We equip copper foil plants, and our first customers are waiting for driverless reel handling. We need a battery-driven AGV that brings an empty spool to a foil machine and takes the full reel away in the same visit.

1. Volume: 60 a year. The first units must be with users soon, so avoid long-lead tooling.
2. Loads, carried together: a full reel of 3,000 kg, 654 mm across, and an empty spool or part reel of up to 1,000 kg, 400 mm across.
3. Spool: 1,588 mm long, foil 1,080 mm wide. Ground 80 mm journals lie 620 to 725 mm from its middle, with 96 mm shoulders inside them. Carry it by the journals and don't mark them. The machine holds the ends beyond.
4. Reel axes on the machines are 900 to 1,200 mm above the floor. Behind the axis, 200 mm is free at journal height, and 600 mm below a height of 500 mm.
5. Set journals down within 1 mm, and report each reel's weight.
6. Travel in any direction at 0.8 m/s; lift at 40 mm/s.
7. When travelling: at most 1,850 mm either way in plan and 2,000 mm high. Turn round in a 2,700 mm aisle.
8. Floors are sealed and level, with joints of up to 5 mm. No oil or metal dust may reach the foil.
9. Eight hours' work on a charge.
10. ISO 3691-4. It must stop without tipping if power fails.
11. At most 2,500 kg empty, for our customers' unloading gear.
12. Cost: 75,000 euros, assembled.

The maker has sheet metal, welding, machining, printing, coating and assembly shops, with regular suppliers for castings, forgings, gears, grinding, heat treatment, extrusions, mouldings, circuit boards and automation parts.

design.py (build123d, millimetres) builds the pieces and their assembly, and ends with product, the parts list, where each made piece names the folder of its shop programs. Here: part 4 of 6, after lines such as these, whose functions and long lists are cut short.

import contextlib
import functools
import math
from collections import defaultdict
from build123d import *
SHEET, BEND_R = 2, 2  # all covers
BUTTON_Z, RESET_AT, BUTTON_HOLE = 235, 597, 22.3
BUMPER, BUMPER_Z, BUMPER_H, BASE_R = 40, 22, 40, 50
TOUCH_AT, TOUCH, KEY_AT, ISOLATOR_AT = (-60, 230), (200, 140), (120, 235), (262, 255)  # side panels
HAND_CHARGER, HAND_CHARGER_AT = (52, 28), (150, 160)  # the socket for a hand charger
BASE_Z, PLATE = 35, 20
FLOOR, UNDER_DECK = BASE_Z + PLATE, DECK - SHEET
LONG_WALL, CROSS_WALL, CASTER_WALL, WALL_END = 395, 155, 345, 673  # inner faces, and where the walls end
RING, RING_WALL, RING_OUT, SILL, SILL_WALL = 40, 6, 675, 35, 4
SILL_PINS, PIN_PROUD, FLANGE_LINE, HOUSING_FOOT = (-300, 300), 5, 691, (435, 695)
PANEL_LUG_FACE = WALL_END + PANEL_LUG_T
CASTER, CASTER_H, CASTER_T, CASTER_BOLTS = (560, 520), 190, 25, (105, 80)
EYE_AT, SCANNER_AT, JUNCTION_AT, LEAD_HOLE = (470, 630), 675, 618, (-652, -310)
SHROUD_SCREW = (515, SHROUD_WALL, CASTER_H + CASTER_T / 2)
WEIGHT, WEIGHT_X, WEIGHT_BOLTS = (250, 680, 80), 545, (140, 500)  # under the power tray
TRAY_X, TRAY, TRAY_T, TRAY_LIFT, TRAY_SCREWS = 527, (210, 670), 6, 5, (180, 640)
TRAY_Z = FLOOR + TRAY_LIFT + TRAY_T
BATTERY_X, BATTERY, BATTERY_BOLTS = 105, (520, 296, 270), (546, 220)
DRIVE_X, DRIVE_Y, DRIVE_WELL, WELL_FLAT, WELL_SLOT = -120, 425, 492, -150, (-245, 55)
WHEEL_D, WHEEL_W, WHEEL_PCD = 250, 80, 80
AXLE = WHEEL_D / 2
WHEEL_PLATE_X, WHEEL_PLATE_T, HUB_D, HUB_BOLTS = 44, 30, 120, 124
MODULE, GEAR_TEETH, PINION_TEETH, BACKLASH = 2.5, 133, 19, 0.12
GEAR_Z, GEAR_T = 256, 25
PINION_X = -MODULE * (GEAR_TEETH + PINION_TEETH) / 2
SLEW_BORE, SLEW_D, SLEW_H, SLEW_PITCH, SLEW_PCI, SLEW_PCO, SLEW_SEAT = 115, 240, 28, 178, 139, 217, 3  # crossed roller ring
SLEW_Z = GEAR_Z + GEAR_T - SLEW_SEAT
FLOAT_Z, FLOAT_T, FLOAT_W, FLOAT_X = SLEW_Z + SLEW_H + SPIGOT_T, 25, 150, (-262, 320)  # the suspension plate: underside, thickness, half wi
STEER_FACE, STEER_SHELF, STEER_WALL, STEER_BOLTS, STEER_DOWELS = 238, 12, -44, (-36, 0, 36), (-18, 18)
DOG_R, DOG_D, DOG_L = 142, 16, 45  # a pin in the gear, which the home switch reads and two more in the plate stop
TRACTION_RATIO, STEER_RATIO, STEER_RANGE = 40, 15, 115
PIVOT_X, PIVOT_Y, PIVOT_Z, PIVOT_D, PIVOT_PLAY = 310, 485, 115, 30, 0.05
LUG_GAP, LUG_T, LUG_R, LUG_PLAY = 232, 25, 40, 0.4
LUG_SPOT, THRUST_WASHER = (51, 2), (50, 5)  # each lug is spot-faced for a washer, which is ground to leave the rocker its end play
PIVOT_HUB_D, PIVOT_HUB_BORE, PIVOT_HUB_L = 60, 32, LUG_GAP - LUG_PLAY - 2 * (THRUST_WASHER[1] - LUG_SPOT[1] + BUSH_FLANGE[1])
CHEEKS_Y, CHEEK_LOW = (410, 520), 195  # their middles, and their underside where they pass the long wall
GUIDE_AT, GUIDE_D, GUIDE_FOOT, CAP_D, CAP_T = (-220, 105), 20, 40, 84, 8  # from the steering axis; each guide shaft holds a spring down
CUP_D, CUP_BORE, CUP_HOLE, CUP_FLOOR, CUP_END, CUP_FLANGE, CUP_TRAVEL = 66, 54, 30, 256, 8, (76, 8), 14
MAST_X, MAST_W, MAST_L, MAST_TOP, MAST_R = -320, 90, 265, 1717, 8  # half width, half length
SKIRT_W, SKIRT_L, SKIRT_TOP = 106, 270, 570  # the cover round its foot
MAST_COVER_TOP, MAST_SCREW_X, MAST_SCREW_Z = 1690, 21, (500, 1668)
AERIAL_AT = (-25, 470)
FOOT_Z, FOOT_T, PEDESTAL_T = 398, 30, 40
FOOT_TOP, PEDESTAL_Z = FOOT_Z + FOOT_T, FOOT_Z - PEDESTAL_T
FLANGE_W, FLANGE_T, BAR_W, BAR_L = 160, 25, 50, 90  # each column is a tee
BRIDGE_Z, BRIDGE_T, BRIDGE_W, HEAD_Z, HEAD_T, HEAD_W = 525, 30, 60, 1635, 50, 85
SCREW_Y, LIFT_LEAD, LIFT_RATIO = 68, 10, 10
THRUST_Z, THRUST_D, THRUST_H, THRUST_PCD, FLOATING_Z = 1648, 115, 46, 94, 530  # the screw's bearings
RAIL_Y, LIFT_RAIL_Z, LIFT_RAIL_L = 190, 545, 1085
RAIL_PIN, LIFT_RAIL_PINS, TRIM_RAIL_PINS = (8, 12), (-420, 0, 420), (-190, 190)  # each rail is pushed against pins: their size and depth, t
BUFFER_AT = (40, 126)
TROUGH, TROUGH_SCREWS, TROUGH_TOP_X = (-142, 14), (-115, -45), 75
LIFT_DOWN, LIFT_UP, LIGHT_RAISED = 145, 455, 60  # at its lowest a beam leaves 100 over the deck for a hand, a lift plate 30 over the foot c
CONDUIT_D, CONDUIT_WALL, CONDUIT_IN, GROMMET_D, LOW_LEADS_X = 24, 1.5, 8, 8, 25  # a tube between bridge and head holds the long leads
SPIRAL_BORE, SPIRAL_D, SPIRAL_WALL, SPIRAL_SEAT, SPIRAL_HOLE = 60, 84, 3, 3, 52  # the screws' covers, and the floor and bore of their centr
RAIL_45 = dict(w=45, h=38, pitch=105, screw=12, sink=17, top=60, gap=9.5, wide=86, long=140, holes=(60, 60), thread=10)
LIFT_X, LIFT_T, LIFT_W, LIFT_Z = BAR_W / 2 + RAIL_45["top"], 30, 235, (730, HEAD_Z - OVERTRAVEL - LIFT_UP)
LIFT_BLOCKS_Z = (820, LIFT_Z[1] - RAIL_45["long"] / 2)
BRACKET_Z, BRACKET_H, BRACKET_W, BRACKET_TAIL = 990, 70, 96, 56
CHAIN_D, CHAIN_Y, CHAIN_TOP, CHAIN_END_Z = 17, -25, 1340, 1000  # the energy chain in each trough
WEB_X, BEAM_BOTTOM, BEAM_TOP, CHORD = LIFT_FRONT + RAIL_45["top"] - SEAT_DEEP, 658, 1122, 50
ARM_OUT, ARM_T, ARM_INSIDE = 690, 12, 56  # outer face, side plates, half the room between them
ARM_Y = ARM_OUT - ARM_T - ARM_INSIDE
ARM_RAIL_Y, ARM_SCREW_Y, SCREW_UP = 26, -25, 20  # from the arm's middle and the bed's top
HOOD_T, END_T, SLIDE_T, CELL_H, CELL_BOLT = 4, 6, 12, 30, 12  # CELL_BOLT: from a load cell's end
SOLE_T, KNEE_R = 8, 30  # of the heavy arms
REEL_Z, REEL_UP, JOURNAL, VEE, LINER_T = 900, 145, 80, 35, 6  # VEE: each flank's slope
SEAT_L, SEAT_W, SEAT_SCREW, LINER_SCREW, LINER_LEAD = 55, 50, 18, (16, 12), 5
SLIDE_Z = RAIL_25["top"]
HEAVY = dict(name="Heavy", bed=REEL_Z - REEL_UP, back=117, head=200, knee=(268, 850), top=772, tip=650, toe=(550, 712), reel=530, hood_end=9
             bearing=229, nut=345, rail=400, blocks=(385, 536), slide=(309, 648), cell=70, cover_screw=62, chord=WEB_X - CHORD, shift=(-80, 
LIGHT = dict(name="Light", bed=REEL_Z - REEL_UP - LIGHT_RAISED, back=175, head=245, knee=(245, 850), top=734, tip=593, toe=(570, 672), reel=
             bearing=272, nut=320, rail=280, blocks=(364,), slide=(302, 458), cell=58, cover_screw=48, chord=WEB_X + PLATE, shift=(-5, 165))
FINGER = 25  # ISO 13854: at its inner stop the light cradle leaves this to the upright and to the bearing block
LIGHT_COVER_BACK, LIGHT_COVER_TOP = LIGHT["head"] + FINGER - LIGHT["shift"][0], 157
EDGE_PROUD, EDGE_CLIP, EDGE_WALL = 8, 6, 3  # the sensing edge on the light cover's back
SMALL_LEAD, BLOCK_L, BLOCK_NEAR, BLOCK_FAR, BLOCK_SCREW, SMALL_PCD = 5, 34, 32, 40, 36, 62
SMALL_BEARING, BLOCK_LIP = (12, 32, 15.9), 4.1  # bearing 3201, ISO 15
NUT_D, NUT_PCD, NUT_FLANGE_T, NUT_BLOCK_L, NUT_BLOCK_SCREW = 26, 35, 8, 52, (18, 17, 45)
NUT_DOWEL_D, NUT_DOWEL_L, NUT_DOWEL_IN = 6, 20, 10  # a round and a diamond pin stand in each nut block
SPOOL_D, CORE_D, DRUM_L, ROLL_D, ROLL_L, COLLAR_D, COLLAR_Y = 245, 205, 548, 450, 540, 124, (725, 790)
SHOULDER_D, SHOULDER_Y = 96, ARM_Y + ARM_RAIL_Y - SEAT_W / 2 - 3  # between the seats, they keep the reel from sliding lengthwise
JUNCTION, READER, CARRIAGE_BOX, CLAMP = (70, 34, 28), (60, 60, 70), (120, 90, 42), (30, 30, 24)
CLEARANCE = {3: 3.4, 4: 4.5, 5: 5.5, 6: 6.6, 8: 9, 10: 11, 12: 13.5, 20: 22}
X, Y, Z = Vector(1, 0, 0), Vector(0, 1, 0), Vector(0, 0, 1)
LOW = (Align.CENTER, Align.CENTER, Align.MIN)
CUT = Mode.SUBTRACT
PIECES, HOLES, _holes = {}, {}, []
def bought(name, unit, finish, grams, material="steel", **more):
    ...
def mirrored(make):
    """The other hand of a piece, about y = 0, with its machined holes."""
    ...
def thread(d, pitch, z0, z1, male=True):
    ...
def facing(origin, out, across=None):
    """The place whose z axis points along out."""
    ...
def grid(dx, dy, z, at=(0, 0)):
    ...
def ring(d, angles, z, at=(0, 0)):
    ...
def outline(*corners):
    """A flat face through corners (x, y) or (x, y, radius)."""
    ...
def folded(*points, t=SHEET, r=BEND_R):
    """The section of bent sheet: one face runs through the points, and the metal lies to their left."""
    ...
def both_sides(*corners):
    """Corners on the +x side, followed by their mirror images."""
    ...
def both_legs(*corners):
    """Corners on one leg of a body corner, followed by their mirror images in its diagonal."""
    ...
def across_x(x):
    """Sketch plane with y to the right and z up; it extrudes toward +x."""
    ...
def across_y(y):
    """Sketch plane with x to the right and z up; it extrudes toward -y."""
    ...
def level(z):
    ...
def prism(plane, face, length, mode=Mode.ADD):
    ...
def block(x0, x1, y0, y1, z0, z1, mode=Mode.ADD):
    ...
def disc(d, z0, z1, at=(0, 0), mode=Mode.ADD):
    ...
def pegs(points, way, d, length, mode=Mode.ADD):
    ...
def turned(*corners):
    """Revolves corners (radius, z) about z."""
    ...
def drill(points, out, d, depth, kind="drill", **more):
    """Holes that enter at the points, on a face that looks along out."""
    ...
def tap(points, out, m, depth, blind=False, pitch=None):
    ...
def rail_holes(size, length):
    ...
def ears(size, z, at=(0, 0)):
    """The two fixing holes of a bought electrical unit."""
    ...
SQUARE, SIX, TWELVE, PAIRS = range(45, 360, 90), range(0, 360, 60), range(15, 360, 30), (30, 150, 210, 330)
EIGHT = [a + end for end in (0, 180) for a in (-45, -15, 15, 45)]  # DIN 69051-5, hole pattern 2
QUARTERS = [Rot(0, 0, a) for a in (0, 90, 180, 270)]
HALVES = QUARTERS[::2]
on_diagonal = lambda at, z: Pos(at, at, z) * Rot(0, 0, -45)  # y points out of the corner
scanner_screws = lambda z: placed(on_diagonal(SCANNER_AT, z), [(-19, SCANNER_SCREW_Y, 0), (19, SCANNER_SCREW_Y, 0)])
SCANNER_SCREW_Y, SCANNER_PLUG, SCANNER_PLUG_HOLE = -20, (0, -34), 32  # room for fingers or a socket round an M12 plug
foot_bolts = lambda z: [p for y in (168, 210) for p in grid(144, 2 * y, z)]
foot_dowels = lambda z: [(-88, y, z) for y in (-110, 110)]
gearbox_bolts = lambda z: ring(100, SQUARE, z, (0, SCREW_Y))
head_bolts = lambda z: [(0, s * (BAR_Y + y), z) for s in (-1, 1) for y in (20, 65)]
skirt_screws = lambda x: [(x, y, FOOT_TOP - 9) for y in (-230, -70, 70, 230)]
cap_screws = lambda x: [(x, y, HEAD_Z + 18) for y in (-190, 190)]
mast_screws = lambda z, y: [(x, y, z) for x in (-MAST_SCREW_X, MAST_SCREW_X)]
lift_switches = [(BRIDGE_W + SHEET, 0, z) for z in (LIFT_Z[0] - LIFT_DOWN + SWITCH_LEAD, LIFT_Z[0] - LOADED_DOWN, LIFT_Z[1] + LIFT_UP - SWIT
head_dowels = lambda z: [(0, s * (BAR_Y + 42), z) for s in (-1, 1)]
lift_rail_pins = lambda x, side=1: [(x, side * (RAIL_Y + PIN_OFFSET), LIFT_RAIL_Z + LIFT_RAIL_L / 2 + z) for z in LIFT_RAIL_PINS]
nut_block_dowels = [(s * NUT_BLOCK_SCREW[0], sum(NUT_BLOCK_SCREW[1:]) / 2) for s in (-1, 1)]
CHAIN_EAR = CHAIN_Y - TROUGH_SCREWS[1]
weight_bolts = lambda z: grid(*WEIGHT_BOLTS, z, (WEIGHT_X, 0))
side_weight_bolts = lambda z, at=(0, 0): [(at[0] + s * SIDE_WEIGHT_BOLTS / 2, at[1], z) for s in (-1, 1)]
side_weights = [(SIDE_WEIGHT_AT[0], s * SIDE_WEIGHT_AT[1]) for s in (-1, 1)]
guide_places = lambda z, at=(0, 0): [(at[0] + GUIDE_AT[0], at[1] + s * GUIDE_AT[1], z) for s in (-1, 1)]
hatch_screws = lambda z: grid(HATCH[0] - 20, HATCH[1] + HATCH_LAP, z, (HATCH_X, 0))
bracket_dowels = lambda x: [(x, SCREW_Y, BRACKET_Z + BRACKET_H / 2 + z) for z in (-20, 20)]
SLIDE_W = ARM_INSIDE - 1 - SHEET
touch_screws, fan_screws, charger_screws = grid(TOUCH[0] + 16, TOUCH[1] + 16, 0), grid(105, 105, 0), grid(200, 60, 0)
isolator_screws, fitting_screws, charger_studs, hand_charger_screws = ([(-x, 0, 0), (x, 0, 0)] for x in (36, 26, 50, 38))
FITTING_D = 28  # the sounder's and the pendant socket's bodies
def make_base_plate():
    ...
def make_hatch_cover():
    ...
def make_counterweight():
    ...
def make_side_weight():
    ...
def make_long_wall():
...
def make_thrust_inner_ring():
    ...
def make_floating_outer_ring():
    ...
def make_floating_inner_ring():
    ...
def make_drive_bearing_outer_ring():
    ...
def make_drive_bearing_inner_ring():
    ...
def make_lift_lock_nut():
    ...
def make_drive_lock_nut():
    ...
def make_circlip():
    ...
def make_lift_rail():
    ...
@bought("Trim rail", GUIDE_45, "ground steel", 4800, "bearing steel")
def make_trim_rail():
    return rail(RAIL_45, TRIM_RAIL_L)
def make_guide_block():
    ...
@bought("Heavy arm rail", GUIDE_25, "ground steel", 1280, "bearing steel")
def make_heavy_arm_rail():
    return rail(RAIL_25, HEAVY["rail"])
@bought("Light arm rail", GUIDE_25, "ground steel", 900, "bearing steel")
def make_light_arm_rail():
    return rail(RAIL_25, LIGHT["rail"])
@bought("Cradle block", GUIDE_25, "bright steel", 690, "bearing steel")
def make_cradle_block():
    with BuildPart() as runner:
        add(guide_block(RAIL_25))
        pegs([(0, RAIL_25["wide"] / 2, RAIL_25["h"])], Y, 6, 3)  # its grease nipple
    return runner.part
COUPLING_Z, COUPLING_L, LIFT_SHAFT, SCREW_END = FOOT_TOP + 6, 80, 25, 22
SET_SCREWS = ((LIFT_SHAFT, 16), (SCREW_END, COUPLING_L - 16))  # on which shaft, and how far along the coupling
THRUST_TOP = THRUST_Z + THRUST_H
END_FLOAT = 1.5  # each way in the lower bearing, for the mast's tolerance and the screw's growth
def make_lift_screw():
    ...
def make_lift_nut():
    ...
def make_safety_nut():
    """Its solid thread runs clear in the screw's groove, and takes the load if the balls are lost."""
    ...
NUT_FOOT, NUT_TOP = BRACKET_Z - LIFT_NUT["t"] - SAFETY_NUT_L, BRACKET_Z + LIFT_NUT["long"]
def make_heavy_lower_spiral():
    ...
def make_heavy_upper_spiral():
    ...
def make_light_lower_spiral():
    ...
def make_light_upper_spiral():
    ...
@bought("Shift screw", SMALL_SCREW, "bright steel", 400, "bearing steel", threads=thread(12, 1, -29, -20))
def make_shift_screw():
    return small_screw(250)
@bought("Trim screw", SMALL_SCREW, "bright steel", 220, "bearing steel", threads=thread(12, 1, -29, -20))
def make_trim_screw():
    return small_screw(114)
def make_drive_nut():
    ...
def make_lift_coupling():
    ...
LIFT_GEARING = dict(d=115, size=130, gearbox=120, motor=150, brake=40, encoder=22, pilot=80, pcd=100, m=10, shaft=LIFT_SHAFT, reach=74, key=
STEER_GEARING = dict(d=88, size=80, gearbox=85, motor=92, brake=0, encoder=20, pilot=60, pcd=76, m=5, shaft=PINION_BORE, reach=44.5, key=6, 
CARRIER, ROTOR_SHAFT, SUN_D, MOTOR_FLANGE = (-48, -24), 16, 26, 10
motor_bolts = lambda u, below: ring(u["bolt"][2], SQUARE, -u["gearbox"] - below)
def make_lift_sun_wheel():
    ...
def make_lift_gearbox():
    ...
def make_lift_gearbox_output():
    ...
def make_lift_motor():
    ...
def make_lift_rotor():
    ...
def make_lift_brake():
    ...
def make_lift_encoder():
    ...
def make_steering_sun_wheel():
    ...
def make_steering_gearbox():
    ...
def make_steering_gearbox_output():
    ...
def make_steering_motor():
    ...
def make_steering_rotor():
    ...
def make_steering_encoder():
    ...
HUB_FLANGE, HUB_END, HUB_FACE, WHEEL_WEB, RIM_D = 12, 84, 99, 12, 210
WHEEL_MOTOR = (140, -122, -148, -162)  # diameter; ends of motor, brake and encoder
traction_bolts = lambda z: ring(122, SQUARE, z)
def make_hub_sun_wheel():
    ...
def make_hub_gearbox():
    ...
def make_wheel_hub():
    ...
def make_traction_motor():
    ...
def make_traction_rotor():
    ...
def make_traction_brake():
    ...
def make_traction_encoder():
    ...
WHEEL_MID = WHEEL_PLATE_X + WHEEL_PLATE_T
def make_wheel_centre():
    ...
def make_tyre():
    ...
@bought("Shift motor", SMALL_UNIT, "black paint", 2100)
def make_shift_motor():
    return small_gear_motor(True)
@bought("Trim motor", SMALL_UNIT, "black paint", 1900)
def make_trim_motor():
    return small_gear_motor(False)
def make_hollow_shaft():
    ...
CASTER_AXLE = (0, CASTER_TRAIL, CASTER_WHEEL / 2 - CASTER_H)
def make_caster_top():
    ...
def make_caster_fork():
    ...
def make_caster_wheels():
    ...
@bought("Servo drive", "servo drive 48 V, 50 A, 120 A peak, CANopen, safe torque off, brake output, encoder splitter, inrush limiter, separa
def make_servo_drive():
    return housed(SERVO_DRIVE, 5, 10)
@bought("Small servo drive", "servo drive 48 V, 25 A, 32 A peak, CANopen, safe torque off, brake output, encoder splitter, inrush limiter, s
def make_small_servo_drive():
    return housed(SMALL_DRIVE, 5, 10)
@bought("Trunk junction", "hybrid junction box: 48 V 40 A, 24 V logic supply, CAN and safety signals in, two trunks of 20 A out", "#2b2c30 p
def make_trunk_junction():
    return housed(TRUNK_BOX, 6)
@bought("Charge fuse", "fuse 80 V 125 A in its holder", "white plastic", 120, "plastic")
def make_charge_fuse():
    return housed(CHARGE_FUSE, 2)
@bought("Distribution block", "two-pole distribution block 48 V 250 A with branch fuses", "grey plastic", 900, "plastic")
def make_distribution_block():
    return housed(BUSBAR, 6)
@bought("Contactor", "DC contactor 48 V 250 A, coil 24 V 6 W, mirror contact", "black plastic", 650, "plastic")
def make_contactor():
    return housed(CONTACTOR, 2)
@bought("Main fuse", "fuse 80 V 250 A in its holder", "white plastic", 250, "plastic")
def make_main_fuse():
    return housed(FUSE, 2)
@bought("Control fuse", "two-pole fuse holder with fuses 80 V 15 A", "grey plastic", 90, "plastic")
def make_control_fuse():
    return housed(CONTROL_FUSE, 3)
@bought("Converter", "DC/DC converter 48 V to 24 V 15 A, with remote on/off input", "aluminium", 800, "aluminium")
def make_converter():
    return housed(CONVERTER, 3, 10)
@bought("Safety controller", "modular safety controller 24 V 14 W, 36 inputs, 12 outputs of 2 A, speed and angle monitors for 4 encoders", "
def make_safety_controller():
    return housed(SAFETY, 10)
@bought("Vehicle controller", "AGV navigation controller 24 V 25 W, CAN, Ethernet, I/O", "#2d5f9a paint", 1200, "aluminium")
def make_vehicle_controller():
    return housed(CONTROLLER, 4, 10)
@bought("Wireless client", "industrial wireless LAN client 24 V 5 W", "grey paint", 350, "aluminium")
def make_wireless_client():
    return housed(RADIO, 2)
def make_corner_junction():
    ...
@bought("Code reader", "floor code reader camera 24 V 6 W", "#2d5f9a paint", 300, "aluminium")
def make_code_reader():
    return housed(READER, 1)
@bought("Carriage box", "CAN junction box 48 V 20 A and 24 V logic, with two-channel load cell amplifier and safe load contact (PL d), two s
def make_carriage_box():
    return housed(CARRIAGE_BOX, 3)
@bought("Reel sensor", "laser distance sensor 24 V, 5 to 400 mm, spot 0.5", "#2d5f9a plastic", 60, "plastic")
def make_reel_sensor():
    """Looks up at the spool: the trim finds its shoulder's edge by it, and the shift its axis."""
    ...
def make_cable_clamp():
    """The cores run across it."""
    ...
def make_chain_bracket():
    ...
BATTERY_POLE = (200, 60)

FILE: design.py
@bought("Battery", "lithium iron phosphate battery 48 V 200 Ah with management board that a charger wakes, protection and thermistors", "#2f7d45 paint", 88000)
def make_battery():
    length, wide, high = BATTERY
    with BuildPart() as pack:
        block(-length / 2, length / 2, -wide / 2, wide / 2, 0, high)
        block(-length / 2 - 25, length / 2 + 25, 15 - wide / 2, wide / 2 - 15, 0, 5)
        block(12 - length / 2, BATTERY_POLE[0] - 40, 12 - wide / 2, wide / 2 - 12, high, high + 6)  # lid over the cells
        pegs([(BATTERY_POLE[0], s * BATTERY_POLE[1], high) for s in (-1, 0, 1)], Z, 30, 14)
        drill(grid(*BATTERY_BOLTS, 5), Z, CLEARANCE[8], 5)
    return pack.part


@bought("Scanner", "safety laser scanner 275 degrees, 24 V 4 W", "#1b1d1f plastic", 670, "plastic")
def make_scanner():
    with BuildPart() as scanner:
        prism(level(-32), outline(*both_sides((36, -45, 4), (36, 36, 30))), 32)
        turned((0, -32), (35, -32), (30, -72, 4), (0, -72))
        tap(grid(38, 0, 0, (0, SCANNER_SCREW_Y))[:2], Z, 5, 13)
    return scanner.part


LASER = "navigation laser 360 degrees, 24 V 10 W"


@bought("Navigation laser", LASER, "#70757c paint", 700, "aluminium")
def make_navigation_laser():
    with BuildPart() as laser:
        prism(level(0), outline(*((x, y, 14) for x, y, _ in grid(100, 90, 0))), 25)
        turned((0, 25), (30, 25), (30, 52), (44, 52), (52, 60), (52, 66, 2), (0, 66))
        tap(laser_screws(0), -Z, 5, 12)
    return laser.part


@bought("Laser window", LASER, "#a8322a plastic", 60, "plastic")
def make_laser_window():
    return sleeve(76, 60, 25, 52)


BUTTON_STEM = thread(22, 1.5, 0, -14)


@bought("Stop button", "emergency stop button 22 mm, 32 mm head, twist release", "red plastic", 30, "plastic", threads=BUTTON_STEM)
def make_stop_button():
    with BuildPart() as button:
        turned((0, -14), (11, -14), (11, 0), (14.7, 0), (14.7, 8), (9, 8), (9, 12), (16, 12, 1), (16, 23, 7), (0, 25))
    return button.part


@bought("Stop legend", "yellow legend disc 60 mm for a 22 mm emergency stop", "yellow plastic", 3, "plastic")
def make_stop_legend():
    return sleeve(60, BUTTON_HOLE, 0, 1)


@bought("Reset button", "lit push button 22 mm, flush, 24 V", "#f2e9b8 plastic", 20, "plastic", threads=BUTTON_STEM)
def make_reset_button():
    with BuildPart() as button:
        turned((0, -14), (11, -14), (11, 0), (14.7, 0), (14.7, 10, 1.5), (11.5, 10), (11.5, 9), (0, 9))
    return button.part


@bought("Key switch", "key selector switch 22 mm, off, hand, automatic", "chrome", 45, threads=BUTTON_STEM)
def make_key_switch():
    with BuildPart() as switch:
        turned((0, -14), (11, -14), (11, 0), (14.7, 0), (14.7, 10), (10, 12), (10, 20), (0, 20))
        block(-1, 1, -5, 5, 14, 20, CUT)
    return switch.part


CONTACTS_L = 42


@bought("Contact block", "fixing ring with contact blocks for 22 mm buttons, 2 NC + 1 NO", "grey plastic", 35, "plastic", threads=thread(22, 1.5, 0, -14, False))
def make_contact_block():
    with BuildPart() as contacts:
        disc(29, -14, 0)
        block(-10, 10, -10, 10, -CONTACTS_L, -14)
        disc(22, -13.5, 0, mode=CUT)
    return contacts.part


SWITCH_L = 44


def inductive_switch():
    with BuildPart() as switch:
        disc(12, -SWITCH_L, 0)
    return switch.part


@bought("Proximity switch", "inductive proximity switch M12 x 1, range 4 mm, 24 V", "nickel", 25, "brass", threads=thread(12, 1, 0, -SWITCH_L))
def make_proximity_switch():
    return inductive_switch()


@bought("Load limit switch", "inductive safety switch M12 x 1, range 4 mm, two antivalent channels (1 NC + 1 NO), PL d, 24 V", "nickel", 25, "brass", threads=thread(12, 1, 0, -SWITCH_L))
def make_load_limit_switch():
    return inductive_switch()


SENSING_EDGE = "clip-on sensing edge 8 x 14, made to measure, 8k2, 24 V"


@bought("Sensing edge", SENSING_EDGE, "black rubber", 35, "rubber")
def make_sensing_edge():
    """Stops the light shift when a hand lies between cradle and upright."""
    channel = lambda w, top, t, r: folded((w, SLIDE_Z + 4), (w, top), (-w, top), (-w, BLOCK_LUG_TOP + FINGER + 4), t=t, r=r)
    with BuildPart() as edge:
        prism(across_x(LIGHT_COVER_BACK - EDGE_PROUD), channel(SLIDE_W + SHEET + EDGE_WALL, LIGHT_COVER_TOP + EDGE_WALL, SHEET + 2 * EDGE_WALL, 1), EDGE_PROUD + EDGE_CLIP)
        prism(across_x(LIGHT_COVER_BACK), channel(SLIDE_W + SHEET, LIGHT_COVER_TOP, SHEET, BEND_R), EDGE_CLIP, CUT)
    return edge.part


@bought("Mirrored sensing edge", SENSING_EDGE, "black rubber", 35, "rubber")
def make_mirrored_sensing_edge():
    return mirrored(make_sensing_edge)


CELL_END = 19


def load_cell(half):
    with BuildPart() as cell:
        prism(across_y(20), outline(*both_sides((half - 22, 7), (half - 22, 0), (half, 0), (half, CELL_END), (half - 22, CELL_END), (half - 22, 26), (30, 26), (30, CELL_H))), 40)
        drill([(s * (half - CELL_BOLT), 0, CELL_END) for s in (-1, 1)], Z, CLEARANCE[10], CELL_END)
        tap([(s * SEAT_SCREW, 0, CELL_H) for s in (-1, 1)], Z, 6, 14)
    return cell.part


@bought("Load cell", "double-ended shear beam load cell 2 t, 140 x 40 x 30", "nickel", 850)
def make_load_cell():
    return load_cell(HEAVY["cell"])


@bought("Light load cell", "double-ended shear beam load cell 1 t, 116 x 40 x 30", "nickel", 700)
def make_light_load_cell():
    return load_cell(LIGHT["cell"])


@bought("Touch panel", "touch panel 7 inch, 24 V 10 W", "#15181c plastic", 800, "plastic")
def make_touch_panel():
    with BuildPart() as screen:
        prism(level(0), outline(*((x, y, 6) for x, y, _ in grid(TOUCH[0] + 32, TOUCH[1] + 32, 0))), 6)
        prism(level(-30), outline(*((x, y, 4) for x, y, _ in grid(TOUCH[0] - 2, TOUCH[1] - 2, 0))), 30)
        block(-78, 78, -46, 46, 5, 6, CUT)
        pegs(touch_screws, Z, CLEARANCE[4], 6, CUT)
    return screen.part


@bought("Isolator", "battery isolator switch 48 V 300 A", "red plastic", 400, "plastic")
def make_isolator():
    with BuildPart() as switch:
        prism(level(0), outline(*((x, y, 10) for x, y, _ in grid(88, 64, 0))), 4)
        disc(52, -30, 14)
        block(-6, 6, -25, 25, 14, 30)
        pegs(isolator_screws, Z, CLEARANCE[4], 4, CUT)
    return switch.part


def panel_fitting(face):
    """A round body behind a flange with two screws."""
    prism(level(0), outline(*((x, y, 8) for x, y, _ in grid(66, 40, 0))), 6)
    disc(FITTING_D, -24, face)
    pegs(fitting_screws, Z, CLEARANCE[4], 6, CUT)


@bought("Sounder", "panel sounder 24 V 1 W, 90 dB", "black plastic", 40, "plastic")
def make_sounder():
    with BuildPart() as sounder:
        panel_fitting(10)
        disc(8, 6, 10, mode=CUT)
    return sounder.part


@bought("Pendant socket", "12-pole socket with bridging cap, for a hand pendant with enabling switch, 24 V", "nickel", 70, "brass")
def make_pendant_socket():
    with BuildPart() as plug:
        panel_fitting(22)
    return plug.part


HAND_CHARGER_DEEP = 30


@bought("Hand charger socket", "touch-proof two-pole battery charging socket 60 V 100 A, keyed, with cap", "#2d5f9a plastic", 130, "plastic")
def make_hand_charger_socket():
    with BuildPart() as plug:
        prism(level(0), outline(*((x, y, 6) for x, y, _ in grid(HAND_CHARGER[0] + 40, HAND_CHARGER[1] + 12, 0))), 6)
        prism(level(-HAND_CHARGER_DEEP), outline(*((x, y, 3) for x, y, _ in grid(HAND_CHARGER[0] - 1, HAND_CHARGER[1] - 1, 0))), HAND_CHARGER_DEEP + 14)
        pegs(hand_charger_screws, Z, CLEARANCE[4], 6, CUT)
    return plug.part


CHARGER = "AGV charging contact plate, two poles and a pilot contact, 60 V 100 A"


@bought("Charging plate", CHARGER, "black plastic", 250, "plastic")
def make_charging_plate():
    with BuildPart() as plate:
        prism(level(0), outline(*((x, y, 6) for x, y, _ in grid(220, 80, 0))), 6)
        disc(10, -14, 12)  # the pilot contact
        pegs(charger_screws, Z, CLEARANCE[4], 6, CUT)
        pegs(charger_studs, Z, 12.5, 6, CUT)
    return plate.part


@bought("Charging contact", CHARGER, "copper", 230, "copper", threads=thread(12, 1.75, 2, -22))
def make_charging_contact():
    with BuildPart() as pad:
        block(-36, 36, -24, 24, 6, 12)
        disc(12, -22, 6)
    return pad.part


@bought("Fan", "fan 120 x 25, 24 V 3 W, tapped corners, with a finger guard", "black plastic", 160, "plastic")
def make_fan():
    with BuildPart() as fan:
        prism(level(-25), outline(*((x, y, 6) for x, y, _ in grid(120, 120, 0))), 25)
        disc(114, -25, 0, mode=CUT)
        disc(42, -24, -2)
        with Locations(*[Rot(0, 0, a) * Pos(38, 0, -12) * Rot(35, 0, 0) for a in range(0, 360, 72)]):
            Box(41, 24, 1.5)
        with Locations((0, 0, -25)), GridLocations(0, 9, 1, 12):
            Box(118, 2, 2, align=LOW)
        tap(fan_screws, Z, 4, 12)
    return fan.part


@bought("Bumper switch", "pressure switch strip 14 x 5, 24 V, through type with a lead at each end", "yellow rubber", 110, "rubber")
def make_bumper_switch():
    with BuildPart() as strip:
        block(-STRIP_L / 2, STRIP_L / 2, STRIP_X, STRIP_X + STRIP_T, STRIP_Z - STRIP_W / 2, STRIP_Z + STRIP_W / 2)
    return strip.part


@bought("Corner switch", "pressure switch strip 14 x 5, 24 V, through type, bent to radius 80", "yellow rubber", 10, "rubber")
def make_corner_switch():
    with BuildPart() as strip:
        section = outline(*((x, z) for x, z, _ in grid(STRIP_T, STRIP_W, 0, (BASE_R + STRIP_X + STRIP_T / 2, STRIP_Z))))
        revolve(Plane.XZ.rotated((0, 0, STRIP_END)) * section, Axis.Z, 90 - 2 * STRIP_END)
    return strip.part


@bought("Aerial", "flexible whip aerial 2.4 GHz, M10 bulkhead", "black rubber", 25, "rubber", threads=thread(10, 1.5, 0, -10))
def make_aerial():
    with BuildPart() as aerial:
        turned((0, -10), (5, -10), (5, 0), (7.5, 0), (7.5, 6), (4, 14), (0, 14))
        with BuildSketch(level(14)):
            Circle(2.5)
        revolve(axis=Axis((-150, 0, 14), -Y), revolution_arc=48)
    return aerial.part


@bought("Blanking plug", "screw plug M10, nylon", "black plastic", 2, "plastic", threads=thread(10, 1.5, 0, -10))
def make_blanking_plug():
    with BuildPart() as plug:
        turned((0, -10), (5, -10), (5, 0), (8, 0), (8, 3, 1), (0, 3))
    return plug.part


# ================================================================ the reels that it carries
def spool(d):
    half = [(0, COLLAR_Y[1] - 10), (16, COLLAR_Y[1] - 10), (18, COLLAR_Y[1] + 4), (26, COLLAR_Y[1] + 4), (26, COLLAR_Y[0]), (JOURNAL / 2, COLLAR_Y[0]), (JOURNAL / 2, SHOULDER_Y),
            (SHOULDER_D / 2 - 2, SHOULDER_Y), (SHOULDER_D / 2, SHOULDER_Y - 2), (SHOULDER_D / 2, DRUM_L), (d / 2, DRUM_L, 4)]
    with BuildPart() as roller:
        turned(*half, *((c[0], -c[1], *c[2:]) for c in half[::-1]))
        for side in (-1, 1):
            pegs(ring(136, range(75, 360, 90), side * DRUM_L), Z * -side, 16, 30, CUT)
    return roller.part


SPOOL = "reel of the foil machine: spool with collars, empty or wound with copper foil and wrapped"


@bought("Empty spool", SPOOL, "#9ba3aa paint", 120000, prop=True)
def make_empty_spool():
    return spool(SPOOL_D)


@bought("Full spool", SPOOL, "#9ba3aa paint", 110000, prop=True)
def make_full_spool():
    return spool(CORE_D)


@bought("Spool collar", SPOOL, "#3b3e43 paint", 5000, prop=True)
def make_spool_collar():
    with BuildPart() as collar:
        turned((26, COLLAR_Y[0]), (COLLAR_D / 2, COLLAR_Y[0], 3), (COLLAR_D / 2, COLLAR_Y[1], 3), (26, COLLAR_Y[1]))
    return collar.part


@bought("Foil roll", SPOOL, "#e9e9ec plastic", 1200000, "copper", prop=True)
def make_foil_roll():
    with BuildPart() as roll:
        turned((CORE_D / 2, -ROLL_L), (ROLL_D / 2, -ROLL_L, 25), (ROLL_D / 2, ROLL_L, 25), (CORE_D / 2, ROLL_L))
    return roll.part


# ================================================================ putting it together
PLACES, BODIES = defaultdict(list), defaultdict(list, frame=[])
JOINS, JOINTS, STOPS, COUPLES, DRIVES, SPRINGS, WHEELS, TOOLS, CARRIES, CABLES = ([] for _ in range(10))
ORDER = [[]]  # the steps of the product, and of each group that is being built aside
HERE = Location()


def numbers(v):
    return [round(c, 3) + 0 for c in v]


def spot(place, point=(0, 0, 0)):
    return numbers((place * Pos(*point)).position)


def toward(place, way):
    return (place * Pos(way)).position - place.position


def copy(make, place, body="frame"):
    name = getattr(make, "piece", make)
    PLACES[name].append(place)
    BODIES[body].append(f"{name}-{len(PLACES[name])}")
    return BODIES[body][-1]


def put(names, way, travel):
    """One step of the order; way is a direction, or a list of moves."""
    move = {"path": [numbers(v) for v in way]} if isinstance(way, list) else {"from": numbers(way), "travel": travel}
    ORDER[-1].append({"put": list(names), **(move if any("put" in step for step in ORDER[-1]) else {})})
    return names


def fit(make, place=HERE, way=Z, travel=450, body="frame", join=None, to=()):
    """One copy, brought in from the side way of its own place, and joined to other copies."""
    name = copy(make, place, body)
    put([name], toward(place, way.normalized()), travel)
    JOINS.extend([name, other, join] for other in to)
    return name


def unit(parts, place, way, travel):
    """The parts (piece, body) of a bought unit, which go in together."""
    return put([copy(make, place, body) for make, body in parts], toward(place, way), travel)

def bolts(place, points, out, m, length, body="frame", standard="ISO4762", travel=0):
    """Cap screws are of class 12.9; all but the covers' screws are set with medium threadlocker."""
    name = {"ISO4762": "Cap screw", "ISO7380": "Button screw", "ISO10642": "Sunk screw", "ISO4026": "Set screw", "ISO4017": "Hexagon screw"}[standard] + f" M{m}x{length}"
    PIECES[name] = {"bought": f"{standard} M{m}x{length}", "finish": "zinc steel" if standard == "ISO7380" else "blackened steel"}
    way = [toward(place, move) for move in travel] if isinstance(travel, list) else toward(place, out)
    return put([copy(name, place * facing(p, out), body) for p in points], way, travel or length + 2)


def press_pins(make, place, points, out, into, body="frame", travel=45):
    """Dowels, m6 in H7; the points are their inner ends."""
    pins = put([copy(make, place * facing(p, out), body) for p in points], toward(place, out), travel)
    JOINS.extend([pin, into, "press"] for pin in pins)
    return pins


def buttons(place, points, out, m, length, body="frame"):
    return bolts(place, points, out, m, length, body, "ISO7380")


@contextlib.contextmanager
def aside(name, way, travel=0):
    """What is put in here is built as a group, and then brought in from the side way."""
    ORDER.append([])
    yield
    steps = ORDER.pop()
    ORDER[-1].append({"group": name, "steps": steps})
    put(["@" + name], way, travel)


def joint(name, kind, on, place, point, axis, limits=None):
    JOINTS.append({"name": name, "type": kind, "on": on, "moves": name, "at": spot(place, point), "axis": numbers(axis), **({"range": list(limits)} if limits else {})})


def depth(body):
    """How many joints lie between a body and the frame."""
    return next((1 + depth(j["on"]) for j in JOINTS if j["name"] == body), 0)


def stops(name, *ends):
    STOPS.extend({"joint": name, "at": at, "between": list(pair)} for at, *pair in ends)


def geared(follows, drive, ratio, between, bought_unit=True):
    COUPLES.append({"follows": follows, "drive": drive, "ratio": ratio, "between": between, **({"unit": True} if bought_unit else {})})


def driven(name, by, rated, peak, speed, brake=True):
    DRIVES.append({"joint": name, "by": by, "rated": rated, "peak": peak, "speed": speed, "brake": brake})


def flipped(z):
    """A flat piece turned over about its own middle plane at z, for the other hand."""
    return Pos(0, 0, z) * Rot(180, 0, 0) * Pos(0, 0, -z)


def handed(side, make, other):
    return make if side > 0 else other


def guide(make_rail, make_block, size, length, place, blocks, on, moves, way, travel):
    """A rail is screwed down, and its blocks are run on from the end way, or each from its own end."""
    fit(make_rail, place, Z, 120, on)
    bolts(place, [(x, 0, size["h"] - size["sink"]) for x in rail_holes(size, length)], Z, size["screw"], 40 if size is RAIL_45 else 25, on)
    return [fit(make_block, place * Pos(x, 0, 0), way or X * math.copysign(1, x), travel, moves) for x in blocks]


MAST = Pos(MAST_X, 0, 0)
REAR, FRONT = 1, -1
UNITS = {"front": FRONT, "rear": REAR}
unit_place = lambda side: Pos(DRIVE_X, side * DRIVE_Y, 0)
STATIONS = ((HEAVY, MAST, 0), (LIGHT, MAST * Rot(0, 0, 180), LIGHT_RAISED))
POWER_BAY, CONTROL_BAY = Pos(TRAY_X, 0, TRAY_Z + WEIGHT[2]), Pos(-TRAY_X, 0, TRAY_Z)
ISOLATOR_PLACE = facing((ISOLATOR_FACE, *ISOLATOR_AT), X, Y)


def weld_frame():
    """MAG fillet welds; the seats are machined and the frame is painted afterwards."""
    base = fit(make_base_plate)
    long_walls = [fit(make, turn, join="weld", to=[base]) for make, turn in zip((make_rocker_wall, make_long_wall), HALVES)]
    cross_walls = [fit(make_cross_wall, Pos(0, y, 0), join="weld", to=[base, *long_walls]) for y in (0, -2 * CROSS_WALL - PLATE)]
    fit(make_pedestal, MAST, travel=100, join="weld", to=[long_walls[1], *cross_walls])
    for side in (FRONT, REAR):
        for s in (-1, 1):
            fit(handed(-s, make_pivot_lug, make_mirrored_pivot_lug), Pos(0, side * PIVOT_Y + s * (LUG_GAP + LUG_T) / 2, 0), -X, 60, join="weld", to=[base, long_walls[0]])
    side_walls = [[], []]
    for k, (turn, pair) in enumerate(zip(HALVES, ((make_corner_plate, make_mirrored_corner_plate), (make_caster_plate, make_mirrored_caster_plate)))):
        for side in (FRONT, REAR):
            wall = fit(make_caster_wall, turn * Pos(0, min(side, 0) * (2 * CASTER_WALL + PLATE), 0), join="weld", to=[base, long_walls[k]])
            fit(handed(side, *pair), turn, X, 300, join="weld", to=[wall, long_walls[k]])
            side_walls[k].append(wall)
    for turn, walls in zip(QUARTERS, (long_walls[::-1], side_walls[0], long_walls, side_walls[1])):
        fit(make_sill_tube, turn, -Y, 60, join="weld", to=[base])
        fit(make_ring_tube, turn, Z, 60, join="weld", to=walls)
        for wall, hand in zip(walls, (Pos(0, -WALL_END - PANEL_LUG_FACE, 0) * HALVES[1], HERE)):
            put([lug := copy(make_panel_lug, turn * hand)], toward(turn, -Y), 40)
            JOINS.append([lug, wall, "weld"])
    fit(make_isolator_bracket, HERE, -Y, 40, join="weld", to=side_walls[0][1:])
    for k, turn in enumerate(QUARTERS):
        for x in SILL_PINS:
            fit(make_panel_pin, turn * Pos(x, -FLANGE_LINE, FLOOR + SILL + PIN_PROUD - 16), Z, 20, join="press", to=[f"Sill tube-{k + 1}"])


def fit_caster(number, x, y, on):
    swivel, wheels, place = f"caster {number}", f"caster wheels {number}", Pos(x, y, CASTER_H)
    if on == "frame":
        fit(make_caster_shim, place, -Z, 200)
    put([copy(make_caster_top, place, on), copy(make_caster_fork, place, swivel), tyres := copy(make_caster_wheels, place * facing(CASTER_AXLE, X), wheels)], -Z, 200)
    bolts(place, grid(*CASTER_BOLTS, CASTER_T), Z, 12, 40, on)
    joint(swivel, "hinge", on, place, (0, 0, -30), Z)
    joint(wheels, "hinge", swivel, place, CASTER_AXLE, X)
    WHEELS.append([wheels, tyres])


def fit_corners():
    top = CASTER_H + CASTER_T
    for k, (x, y, _) in enumerate(grid(2 * CASTER[0], 2 * CASTER[1], 0)):
        fit_caster(k + 1, x, y, "frame" if x < 0 else "rear suspension" if y > 0 else "front suspension")
        fit(make_lifting_eye, Pos(math.copysign(EYE_AT[0], x), math.copysign(EYE_AT[1], y), top), Z, 40)
    for turn in QUARTERS:
        fit(make_scanner_shroud, turn, X + Y, 160)
        for point, out in zip(both_legs(SHROUD_SCREW), (Y, X)):
            buttons(turn, [Vector(point) + out * SHEET], out, 5, 10)
        fit(make_scanner, turn * on_diagonal(SCANNER_AT, CASTER_H), Y, 150)
        bolts(turn, scanner_screws(top), Z, 5, 35)
        put([copy(make_corner_junction, turn * on_diagonal(JUNCTION_AT, top))], [Z * 20, toward(turn, Vector(150, 150))], 0)
        bolts(turn * on_diagonal(JUNCTION_AT, top), ears(JUNCTION, 2), Z, 5, 10, travel=[Z * 30, Y * 200])


def fit_counterweights():
    put([copy(make_counterweight, HERE)], [Z * 40, X * 320], 0)
    put([copy(make_side_weight, Pos(*at, FLOOR)) for at in side_weights], Z, 380)
    bolts(HERE, weight_bolts(BASE_Z) + [p for at in side_weights for p in side_weight_bolts(BASE_Z, at)], -Z, 12, 40)


def fit_case(make, size, place, length=8, travel=400, body="frame"):
    fit(make, place, Z, travel, body)
    bolts(place, ears(size, 2), Z, 5, length, body)


def weld_rocker(side, body):
    """Its seats and bores are machined after welding. Returns the suspension plate."""
    pivot = facing((PIVOT_X, side * PIVOT_Y, PIVOT_Z), Y * side)
    hub = fit(make_pivot_hub, pivot, body=body)
    cheeks = [fit(make_rocker_cheek, Pos(0, side * y, 0), Y * side * out, 130, body, "weld", [hub]) for y, out in zip(CHEEKS_Y, (-1, 1))]
    fit(handed(side, make_caster_seat, make_mirrored_caster_seat), HERE, X, 220, body, "weld", cheeks)
    plate = fit(make_suspension_plate, unit_place(side), Z, 40, body, "weld", cheeks)
    for turn in (HERE, Rot(180, 0, 0)):
        fit(make_pivot_bush, pivot * turn * Pos(0, 0, PIVOT_HUB_L / 2), Z, 40, body, "press", [hub])
    return plate


def fit_drive_unit(end, side):
    floats, steers, rolls, pinion = f"{end} suspension", f"{end} steering", f"{end} wheel", f"{end} pinion"
    wheel_rotor, steer_rotor, at = f"{end} traction rotor", f"{end} steering rotor", unit_place(side)
    hub_at, steer_at = at * facing((WHEEL_MID, 0, AXLE), -X, Z), at * Pos(PINION_X, 0, STEER_FACE)
    motor_at, guides = steer_at * HALVES[side < 0], [at * Pos(*p) for p in guide_places(0)]  # the steering motor's socket looks inward
    shafts = [fit(make_guide_shaft, place) for place in guides]
    bolts(at, guide_places(BASE_Z), -Z, 12, 40)
    for s in (-1, 1):
        fit(make_thrust_washer, facing((PIVOT_X, side * PIVOT_Y + s * (LUG_GAP / 2 + LUG_SPOT[1]), PIVOT_Z), Y * -s), Z, 20)
    with aside(f"{end} drive unit", Z, 450):
        plate = weld_rocker(side, floats)
        cups = [fit(make_spring_cup, place, Z, 120, floats, "press", [plate]) for place in guides]
        ends = [fit(make_steering_stop, at * Pos(*p), Z, 60, floats, "press", [plate]) for p in steer_stops(FLOAT_TOP - DOG_L)]
        with aside(f"{end} turntable", -Z, 320):
            with aside(f"{end} wheel drive", Z, 0):
                fit(make_wheel_plate, at, body=steers)
                _, hub, hub_sun = unit([(make_hub_gearbox, steers), (make_wheel_hub, rolls), (make_hub_sun_wheel, wheel_rotor)], hub_at, -Z, 130)
                bolts(hub_at, grid(HUB_BOLTS, HUB_BOLTS, -HUB_FLANGE), -Z, 10, 35, steers)
                stator_case, shaft, *_ = unit([(make_traction_motor, steers), (make_traction_rotor, wheel_rotor), (make_traction_brake, steers), (make_traction_encoder, steers)], hub_at, -Z, 60)
                bolts(hub_at, traction_bolts(WHEEL_MOTOR[1]), -Z, 6, 120, steers)
                _, tyre = unit([(make_wheel_centre, rolls), (make_tyre, rolls)], hub_at, Z, 100)
                bolts(hub_at, ring(WHEEL_PCD, SIX, HUB_FACE + WHEEL_WEB), Z, 10, 25, rolls)
            gear = fit(make_steering_gear, at, Z, 50, steers)
            bolts(at, wheel_plate_bolts(SLEW_Z - 13), Z, 12, 30, steers)
            dog = fit(make_steering_stop, at * Pos(*DOG_AT, GEAR_Z), Z, 40, steers, "press", [gear])
            fit(make_cable_guide, at, Z, 20, steers)
            buttons(at, guide_screws(SLEW_Z - 1 + GUIDE_FLANGE), Z, 5, 16, steers)
            unit([(make_slewing_outer_ring, steers), (make_slewing_inner_ring, floats)], at * Pos(0, 0, SLEW_Z), Z, 80)
            bolts(at, ring(SLEW_PCO, range(0, 360, 30), SLEW_Z + SLEW_H - 9), Z, 8, 35, steers)
            fit(make_slewing_spigot, at * Pos(0, 0, SLEW_Z + SLEW_H), Z, 60, floats)
        bolts(at, ring(SLEW_PCI, TWELVE, FLOAT_TOP - 9), Z, 8, 35, floats)
        with aside(f"{end} steering drive", -X, 200):
            bracket = fit(make_steering_bracket, steer_at, body=floats)
            _, output, steer_sun = unit([(make_steering_gearbox, floats), (make_steering_gearbox_output, pinion), (make_steering_sun_wheel, steer_rotor)], steer_at, -Z, 60)
            bolts(steer_at, ring(STEER_GEARING["pcd"], SQUARE, STEER_SHELF - 6), Z, 5, 16, floats)
            steer_case, steer_shaft, _ = unit([(make_steering_motor, floats), (make_steering_rotor, steer_rotor), (make_steering_encoder, floats)], motor_at, -Z, 50)
            bolts(steer_at, motor_bolts(STEER_GEARING, MOTOR_FLANGE), -Z, *STEER_GEARING["bolt"][:2], floats)
            wheel = fit(make_steering_pinion, at * Pos(PINION_X, 0, PINION_Z), Z, 70, pinion)
            fit(make_pinion_washer, at * Pos(PINION_X, 0, PINION_Z + PINION_H), Z, 40, pinion)
            bolts(at, [(PINION_X, 0, PINION_Z + PINION_H + 2)], Z, 8, 16, pinion)
        for point in steer_dowels(FLOAT_TOP - 40):  # they fix the gears' centre distance
            fit(make_steering_dowel, at * Pos(*point), Z, 50, floats, "press", [plate, bracket])
        bolts(at, steer_bolts(FLOAT_TOP), Z, 8, 40, floats)
        switch = at * Pos(*DOG_AT, 0)
        fit(make_switch_nut, switch * facing((0, 0, FLOAT_Z), -Z), Y, 120, floats)
        fit(make_proximity_switch, switch * facing((0, 0, GEAR_Z + DOG_L + 2), -Z), -Z, 50, floats)
        fit(make_switch_nut, switch * Pos(0, 0, FLOAT_TOP), Z, 20, floats)
        fit_case(make_cable_clamp, CLAMP, at * clamp_place(-side), 12, 40, floats)
    fit(make_pivot_pin, facing((PIVOT_X, side * (PIVOT_Y - PIN_SEAT / 2), PIVOT_Z), Y * side, Z), Z, 380)
    bolts(HERE, [(PIVOT_X, side * (PIVOT_Y + (LUG_GAP + LUG_T) / 2), PIVOT_Z + LUG_R)], Z, 8, 50, standard="ISO4017")
    for place in guides:
        spring = fit(make_suspension_spring, place * Pos(0, 0, CUP_FLOOR), Z, 170, floats)
        SPRINGS.append({"copy": spring, "from": [floats, spot(place, (0, 0, CUP_FLOOR))], "to": ["frame", spot(place, (0, 0, CAP_Z))]})
    caps = [fit(make_spring_cap, place * Pos(0, 0, CAP_Z), Z, 80) for place in guides]
    bolts(at, guide_places(CAP_Z + CAP_T), Z, 10, 50, standard="ISO4017")  # threaded to the head, and long enough to draw the spring down
    joint(floats, "hinge", "frame", HERE, (PIVOT_X, side * PIVOT_Y, PIVOT_Z), Y, (-DROOP, BUMP))  # a wheel drops only into a dip of the floor
    stops(floats, (-DROOP, cups[0], shafts[0]), (BUMP, cups[0], caps[0]))
    stops(steers, (-STEER_RANGE, dog, ends[0]), (STEER_RANGE, dog, ends[1]))
    joint(steers, "hinge", floats, at, (0, 0, SLEW_Z + SLEW_H / 2), Z, (-STEER_RANGE, STEER_RANGE))
    joint(pinion, "hinge", floats, steer_at, (0, 0, 0), Z)
    joint(steer_rotor, "hinge", floats, steer_at, (0, 0, -STEER_GEARING["gearbox"] - 40), Z)
    joint(rolls, "hinge", steers, at, (0, 0, AXLE), X)
    joint(wheel_rotor, "hinge", steers, hub_at, (0, 0, -60), X)
    geared(pinion, steers, -GEAR_TEETH / PINION_TEETH, [wheel, gear], False)
    geared(steer_rotor, pinion, STEER_RATIO, [steer_sun, output])
    geared(wheel_rotor, rolls, TRACTION_RATIO, [hub_sun, hub])
    JOINS.extend([[steer_shaft, steer_sun, "press"], [shaft, hub_sun, "press"]])  # each gearbox grips its motor's shaft with a clamping hub
    driven(steers, [steer_case, steer_shaft], 220, 340, 90, False)
    driven(rolls, [stator_case, shaft], 230, 550, 450)
    WHEELS.insert(0, [rolls, tyre])


def set_screw(axis, lift, d, z):
    bolts(axis, [(-d / 2 - 16, 0, COUPLING_Z + z)], -X, 8, 16, f"{lift} screw", "ISO4026", 24)


def fit_chain_bracket(place, body="frame"):
    fit(make_chain_bracket, place, Z, 40, body)
    buttons(place, [(0, CHAIN_EAR, 3)], Z, 5, 12, body)


def build_mast():
    """Returns each station's two buffers."""
    lifts = [(arm["name"].lower() + " lift", at, up, Pos(*spot(at, (0, SCREW_Y, 0)))) for arm, at, up in STATIONS]
    with aside("mast", Z, 420):
        foot = fit(make_mast_foot, MAST)
        bars = [fit(make_rail_bar, MAST * turn, Y, 200, join="weld", to=[foot]) for turn in HALVES]
        fit(make_mast_bridge, MAST, X, 150, join="weld", to=bars)
        for turn, bar in zip(HALVES, bars):
            fit(make_column_flange, MAST * turn, Y, 60, join="weld", to=[foot, bar])
        for name, at, up, axis in lifts:
            with aside(f"{name} motor", -Z, 140):
                face = axis * Pos(0, 0, FOOT_Z)
                _, output, sun_wheel = unit([(make_lift_gearbox, "frame"), (make_lift_gearbox_output, f"{name} screw"), (make_lift_sun_wheel, f"{name} rotor")], face, Z, 0)
                case, shaft, *_ = unit([(make_lift_motor, "frame"), (make_lift_rotor, f"{name} rotor"), (make_lift_brake, "frame"), (make_lift_encoder, "frame")], face, -Z, 70)
                bolts(face, motor_bolts(LIFT_GEARING, MOTOR_FLANGE), -Z, *LIFT_GEARING["bolt"][:2])
                fit(make_lift_coupling, axis * Pos(0, 0, COUPLING_Z), Z, 60, f"{name} screw")
                set_screw(axis, name, *SET_SCREWS[0])
            bolts(at, gearbox_bolts(FOOT_TOP), Z, 10, 45)
            joint(f"{name} screw", "hinge", "frame", axis, (0, 0, THRUST_Z), Z)
            joint(f"{name} rotor", "hinge", "frame", axis, (0, 0, FOOT_Z - LIFT_GEARING["gearbox"] - 60), Z)
            geared(f"{name} rotor", f"{name} screw", LIFT_RATIO, [sun_wheel, output])
            JOINS.append([shaft, sun_wheel, "press"])  # a clamping hub
            driven(name, [case, shaft], *((18000, 23000) if up else (34000, 68000)), 50)  # the light lift's small drive can neither bend its arms nor tip the vehicle
    for point in foot_dowels(FOOT_Z - 25):
        fit(make_mast_dowel, MAST * Pos(*point), Z, 70, join="press", to=["Pedestal-1"])  # m6 in H7
    bolts(MAST, foot_bolts(FOOT_TOP), Z, 20, 60)
    fit(make_hatch_cover, HERE, -Z, 20)
    buttons(HERE, hatch_screws(BASE_Z - SHEET), -Z, 5, 10)
    ends, spirals = {}, ((make_heavy_lower_spiral, make_heavy_upper_spiral), (make_light_lower_spiral, make_light_upper_spiral))
    for (name, at, up, axis), (lower, upper), own_bars in zip(lifts, spirals, (bars[::-1], bars)):
        ends[name] = [fit(make_buffer, at * Pos(*BUFFER_AT, BRIDGE_TOP), Z, 30)]
        for side, bar in zip((-1, 1), own_bars):
            press_pins(make_locating_pin, at, lift_rail_pins(BAR_W / 2 - RAIL_PIN[1], side), X, bar)
            guide(make_lift_rail, make_guide_block, RAIL_45, LIFT_RAIL_L, at * facing((BAR_W / 2, side * RAIL_Y, LIFT_RAIL_MIDDLE), X, Z),
                  [z + up - LIFT_RAIL_MIDDLE for z in LIFT_BLOCKS_Z], "frame", name, X, 920)
        with aside(f"{name} screw", Z, 1250):
            nut_at = at * Pos(0, SCREW_Y, BRACKET_Z + up)
            screw, ball, _ = put([copy(make_lift_screw, axis, f"{name} screw"), copy(make_lift_nut, nut_at, name), copy(make_safety_nut, nut_at, name)], Z, 0)
            fit(make_grease_elbow, nut_at * facing((LIFT_NUT["flange"] / 2, 0, -LIFT_NUT["t"] / 2), X), Z, 20, name)
            bracket = fit(make_nut_bracket, at * Pos(0, 0, up), Z, 620, name)
            bolts(axis, ring(LIFT_NUT["pcd"], EIGHT, BRACKET_Z + up - LIFT_NUT["t"]), -Z, 10, 30, name)
            for point in bracket_dowels(LIFT_X - 18):
                fit(make_bracket_dowel, at * Pos(0, 0, up) * facing(point, X), Z, 30, name, "press", [bracket])
            fit(make_spiral_collar, axis * facing((0, 0, NUT_FOOT + up), -Z), Z, 560, name)
            below = fit(lower, axis * Pos(0, 0, BRIDGE_TOP + SPIRAL_SEAT), -Z, 540)
            fit(make_spiral_cup, axis * Pos(0, 0, BRIDGE_TOP), -Z, 110)
            outer, _ = unit([(make_floating_outer_ring, "frame"), (make_floating_inner_ring, f"{name} screw")], axis * Pos(0, 0, FLOATING_Z), -Z, 90)
            fit(make_circlip, axis * Pos(0, 0, FLOATING_Z - END_FLOAT), -Z, 70, f"{name} screw", "snap", [screw])
        JOINS.append([outer, "Mast bridge-1", "press"])
        set_screw(axis, name, *SET_SCREWS[1])
        geared(f"{name} screw", name, -360 / LIFT_LEAD, [screw, ball])
        fit(make_spiral_collar, axis * Pos(0, 0, NUT_TOP + up), Z, 660, name)
        above_nut = fit(upper, axis * facing((0, 0, HEAD_Z - SPIRAL_SEAT), -Z), -Z, 660)
        fit(make_spiral_cup, axis * facing((0, 0, HEAD_Z), -Z), -Z, 110)
        for spiral, fixed, moving in ((below, BRIDGE_TOP + SPIRAL_SEAT, NUT_FOOT - SPIRAL_SEAT), (above_nut, HEAD_Z - SPIRAL_SEAT, NUT_TOP + SPIRAL_SEAT)):
            SPRINGS.append({"copy": spiral, "from": ["frame", spot(axis, (0, 0, fixed))], "to": [name, spot(axis, (0, 0, moving + up))]})
    conduit = fit(make_conduit, MAST, Z, 1200, join="glue", to=["Mast bridge-1"])  # retaining compound; its top floats in the head
    for turn in HALVES:
        fit(make_grommet, MAST * turn * facing((CONDUIT_D / 2, 0, lift_switches[-1][2]), X), Z, 10, join="press", to=[conduit])
    for point, bar in zip(head_dowels(HEAD_Z - 18), bars[::-1]):
        press_pins(make_head_dowel, MAST, [point], Z, bar)
    with aside("mast head", Z, 120):
        fit(make_mast_head, MAST)
        fit(make_cable_gland, MAST * Pos(0, 0, HEAD_TOP), Z, 20)
        for name, at, up, axis in lifts:
            ends[name].append(fit(make_buffer, at * facing((*BUFFER_AT, HEAD_Z), -Z), Z, 30))
    bolts(MAST, head_bolts(HEAD_TOP), Z, 12, 70)
    for name, at, up, axis in lifts:
        unit([(make_thrust_outer_ring, "frame"), (make_thrust_inner_ring, f"{name} screw")], axis * Pos(0, 0, THRUST_Z), Z, 70)
        bolts(axis, ring(THRUST_PCD, TWELVE, THRUST_TOP), Z, 8, 55)
        fit(make_lift_lock_nut, axis * Pos(0, 0, THRUST_TOP), Z, 30, f"{name} screw")
        with aside(f"{name} trough", toward(at, X), 150):
            fit(make_cable_trough, at)
            for make, (x, y, z) in zip((make_proximity_switch, make_load_limit_switch, make_proximity_switch), lift_switches):
                fit(make, at * facing((LIFT_X - 2, y, z), X), Z, 50)
                fit(make_switch_nut, at * facing((x, y, z), X), Z, 30)
                fit(make_switch_nut, at * facing((x - SHEET, y, z), -X), Z, 30)
        buttons(at, [(BRIDGE_W + SHEET, TROUGH_SCREWS[0], BRIDGE_Z + BRIDGE_T / 2)], X, 5, 10)
        fit_chain_bracket(at * facing((BRIDGE_W + SHEET, CHAIN_Y, BRIDGE_Z + BRIDGE_T / 2), X, Z))
        buttons(at, [(TROUGH_TOP_X, y, HEAD_Z - SHEET) for y in TROUGH_SCREWS], -Z, 5, 10)
    return ends


def cover_mast():
    for turn in HALVES:
        at = MAST * turn
        fit(make_mast_cover, at, Y, 100)
        buttons(at, [p for z in MAST_SCREW_Z for p in mast_screws(z, MAST_L)], Y, 5, 10)
    for turn, fitting in zip(HALVES, (make_aerial, make_blanking_plug)):
        at = MAST * turn
        with aside(f"foot cover with {fitting.piece.lower()}", [Z * 14, toward(at, X * -250)]):
            fit(make_foot_cover, at)
            fit(fitting, at * facing((-SKIRT_W, *AERIAL_AT), -X, Z), Z, 20)
            fit(make_aerial_nut, at * facing((SHEET - SKIRT_W, *AERIAL_AT), X), Z, 20)
        buttons(at, skirt_screws(-SKIRT_W), -X, 5, 10)
    with aside("mast cap", Z, 100):
        fit(make_mast_cap, MAST)
        unit([(make_navigation_laser, "frame"), (make_laser_window, "frame")], MAST * Pos(0, 0, MAST_TOP), Z, 20)
        buttons(MAST, laser_screws(MAST_TOP - SHEET), -Z, 5, 10)
    for side in (-1, 1):
        buttons(MAST, cap_screws(side * (HEAD_W + SHEET)), X * side, 5, 10)

def screw_drive(name, label, on, make_screw_shaft, make_motor, block_at, motor_at, nut_at, way, travel, sleeved=False):
    """Bearing block, ball screw, nut block and gear motor of one small axis; returns both blocks, and with a stop sleeve the nut and the sleeve."""
    turns = f"{label} screw"
    with aside(f"{label} drive", way, travel):
        housing = fit(make_bearing_block, block_at, body=on)
        unit([(make_drive_bearing_outer_ring, on), (make_drive_bearing_inner_ring, turns)], block_at, -Z, 40)
        stop = fit(make_stop_sleeve, block_at, Z, 20, on, "glue", [housing]) if sleeved else None  # retaining compound
        screw, ball = put([copy(make_screw_shaft, motor_at, turns), copy(make_drive_nut, nut_at, name)], toward(block_at, Z), 100)
        fit(make_drive_lock_nut, block_at * Pos(0, 0, -BLOCK_LIP - SMALL_BEARING[2] - 8), -Z, 50, turns)
        case, shaft = unit([(make_motor, on), (make_hollow_shaft, turns)], motor_at, -Z, 50)
        JOINS.append([shaft, screw, "press"])  # it slides on and drives by the flat
        bolts(block_at, ring(SMALL_PCD, SQUARE, -6), Z, 5, 40, on, travel=280)
        with aside(f"{label} nut block", toward(nut_at, Z), 260):  # pinned under the bench press, so that the ball nut takes none of the force
            holder = fit(make_nut_block, nut_at, body=name)
            for make, (across, along) in zip((make_nut_dowel, make_diamond_pin), nut_block_dowels):  # the diamond's lands face along the screw
                press_pins(make, nut_at, [(across, SCREW_UP - NUT_DOWEL_IN, along)], Y, holder, name)
        for angles, way_in in ((PAIRS[::3], X), (PAIRS[1:3], -X)):
            bolts(nut_at, ring(NUT_PCD, angles, -NUT_FLANGE_T), -Z, 4, 16, name, travel=[Z * -18, way_in * 50])
    joint(turns, "hinge", on, block_at, (0, 0, -12), toward(block_at, Z))
    geared(turns, name, -360 / SMALL_LEAD, [screw, ball])
    driven(name, [case, shaft], 3000, 7000, 50 if "shift" in name else 20)
    return housing, holder, (ball, stop)


def weld_carriage(arm, at, body):
    """Beam and arms are one weldment; seams under a cover are dressed flush. Returns the web, and the bed of the near and the far arm."""
    heavy, beds = arm is HEAVY, []
    inner_plates = (make_heavy_inner_plate, make_mirrored_heavy_inner_plate) if heavy else (make_light_inner_plate, make_mirrored_light_inner_plate)
    bed_plates = (make_heavy_bed, make_mirrored_heavy_bed) if heavy else (make_light_bed, make_mirrored_light_bed)
    web = fit(make_beam_web, at, body=body)
    chords = [fit(make_beam_chord, at * Pos(arm["chord"], 0, z), X * (-1 if heavy else 1), 60, body, "weld", [web]) for z in (BEAM_BOTTOM, BEAM_TOP - CHORD)]
    for side in (-1, 1):
        middle, out = at * Pos(0, side * ARM_Y, 0), Y * side
        inner = fit(handed(side, *inner_plates), middle * Pos(0, -side * (ARM_INSIDE + ARM_T), 0), out, 40, body, "weld", [web, *chords])
        bed = fit(handed(side, *bed_plates), middle * Pos(0, 0, arm["bed"]), out, 130, body, "weld", [inner])
        hood = fit(make_heavy_hood if heavy else make_light_hood, middle, out, 130, body, "weld", [inner])
        sole = [fit(make_arm_sole, middle * Pos(0, 0, BEAM_BOTTOM + SOLE_T), out, 130, body, "weld", [inner])] if heavy else []
        fit(make_heavy_outer_plate if heavy else make_light_outer_plate, middle * Pos(0, side * (ARM_INSIDE + ARM_T / 2) - ARM_T / 2, 0), out, 40, body, "weld", [bed, hood, *sole])
        fit(make_arm_end, middle * Pos(arm["tip"], 0, arm["bed"]), X, 30, body, "weld", [bed, inner])
        beds.append(bed)
    return web, beds
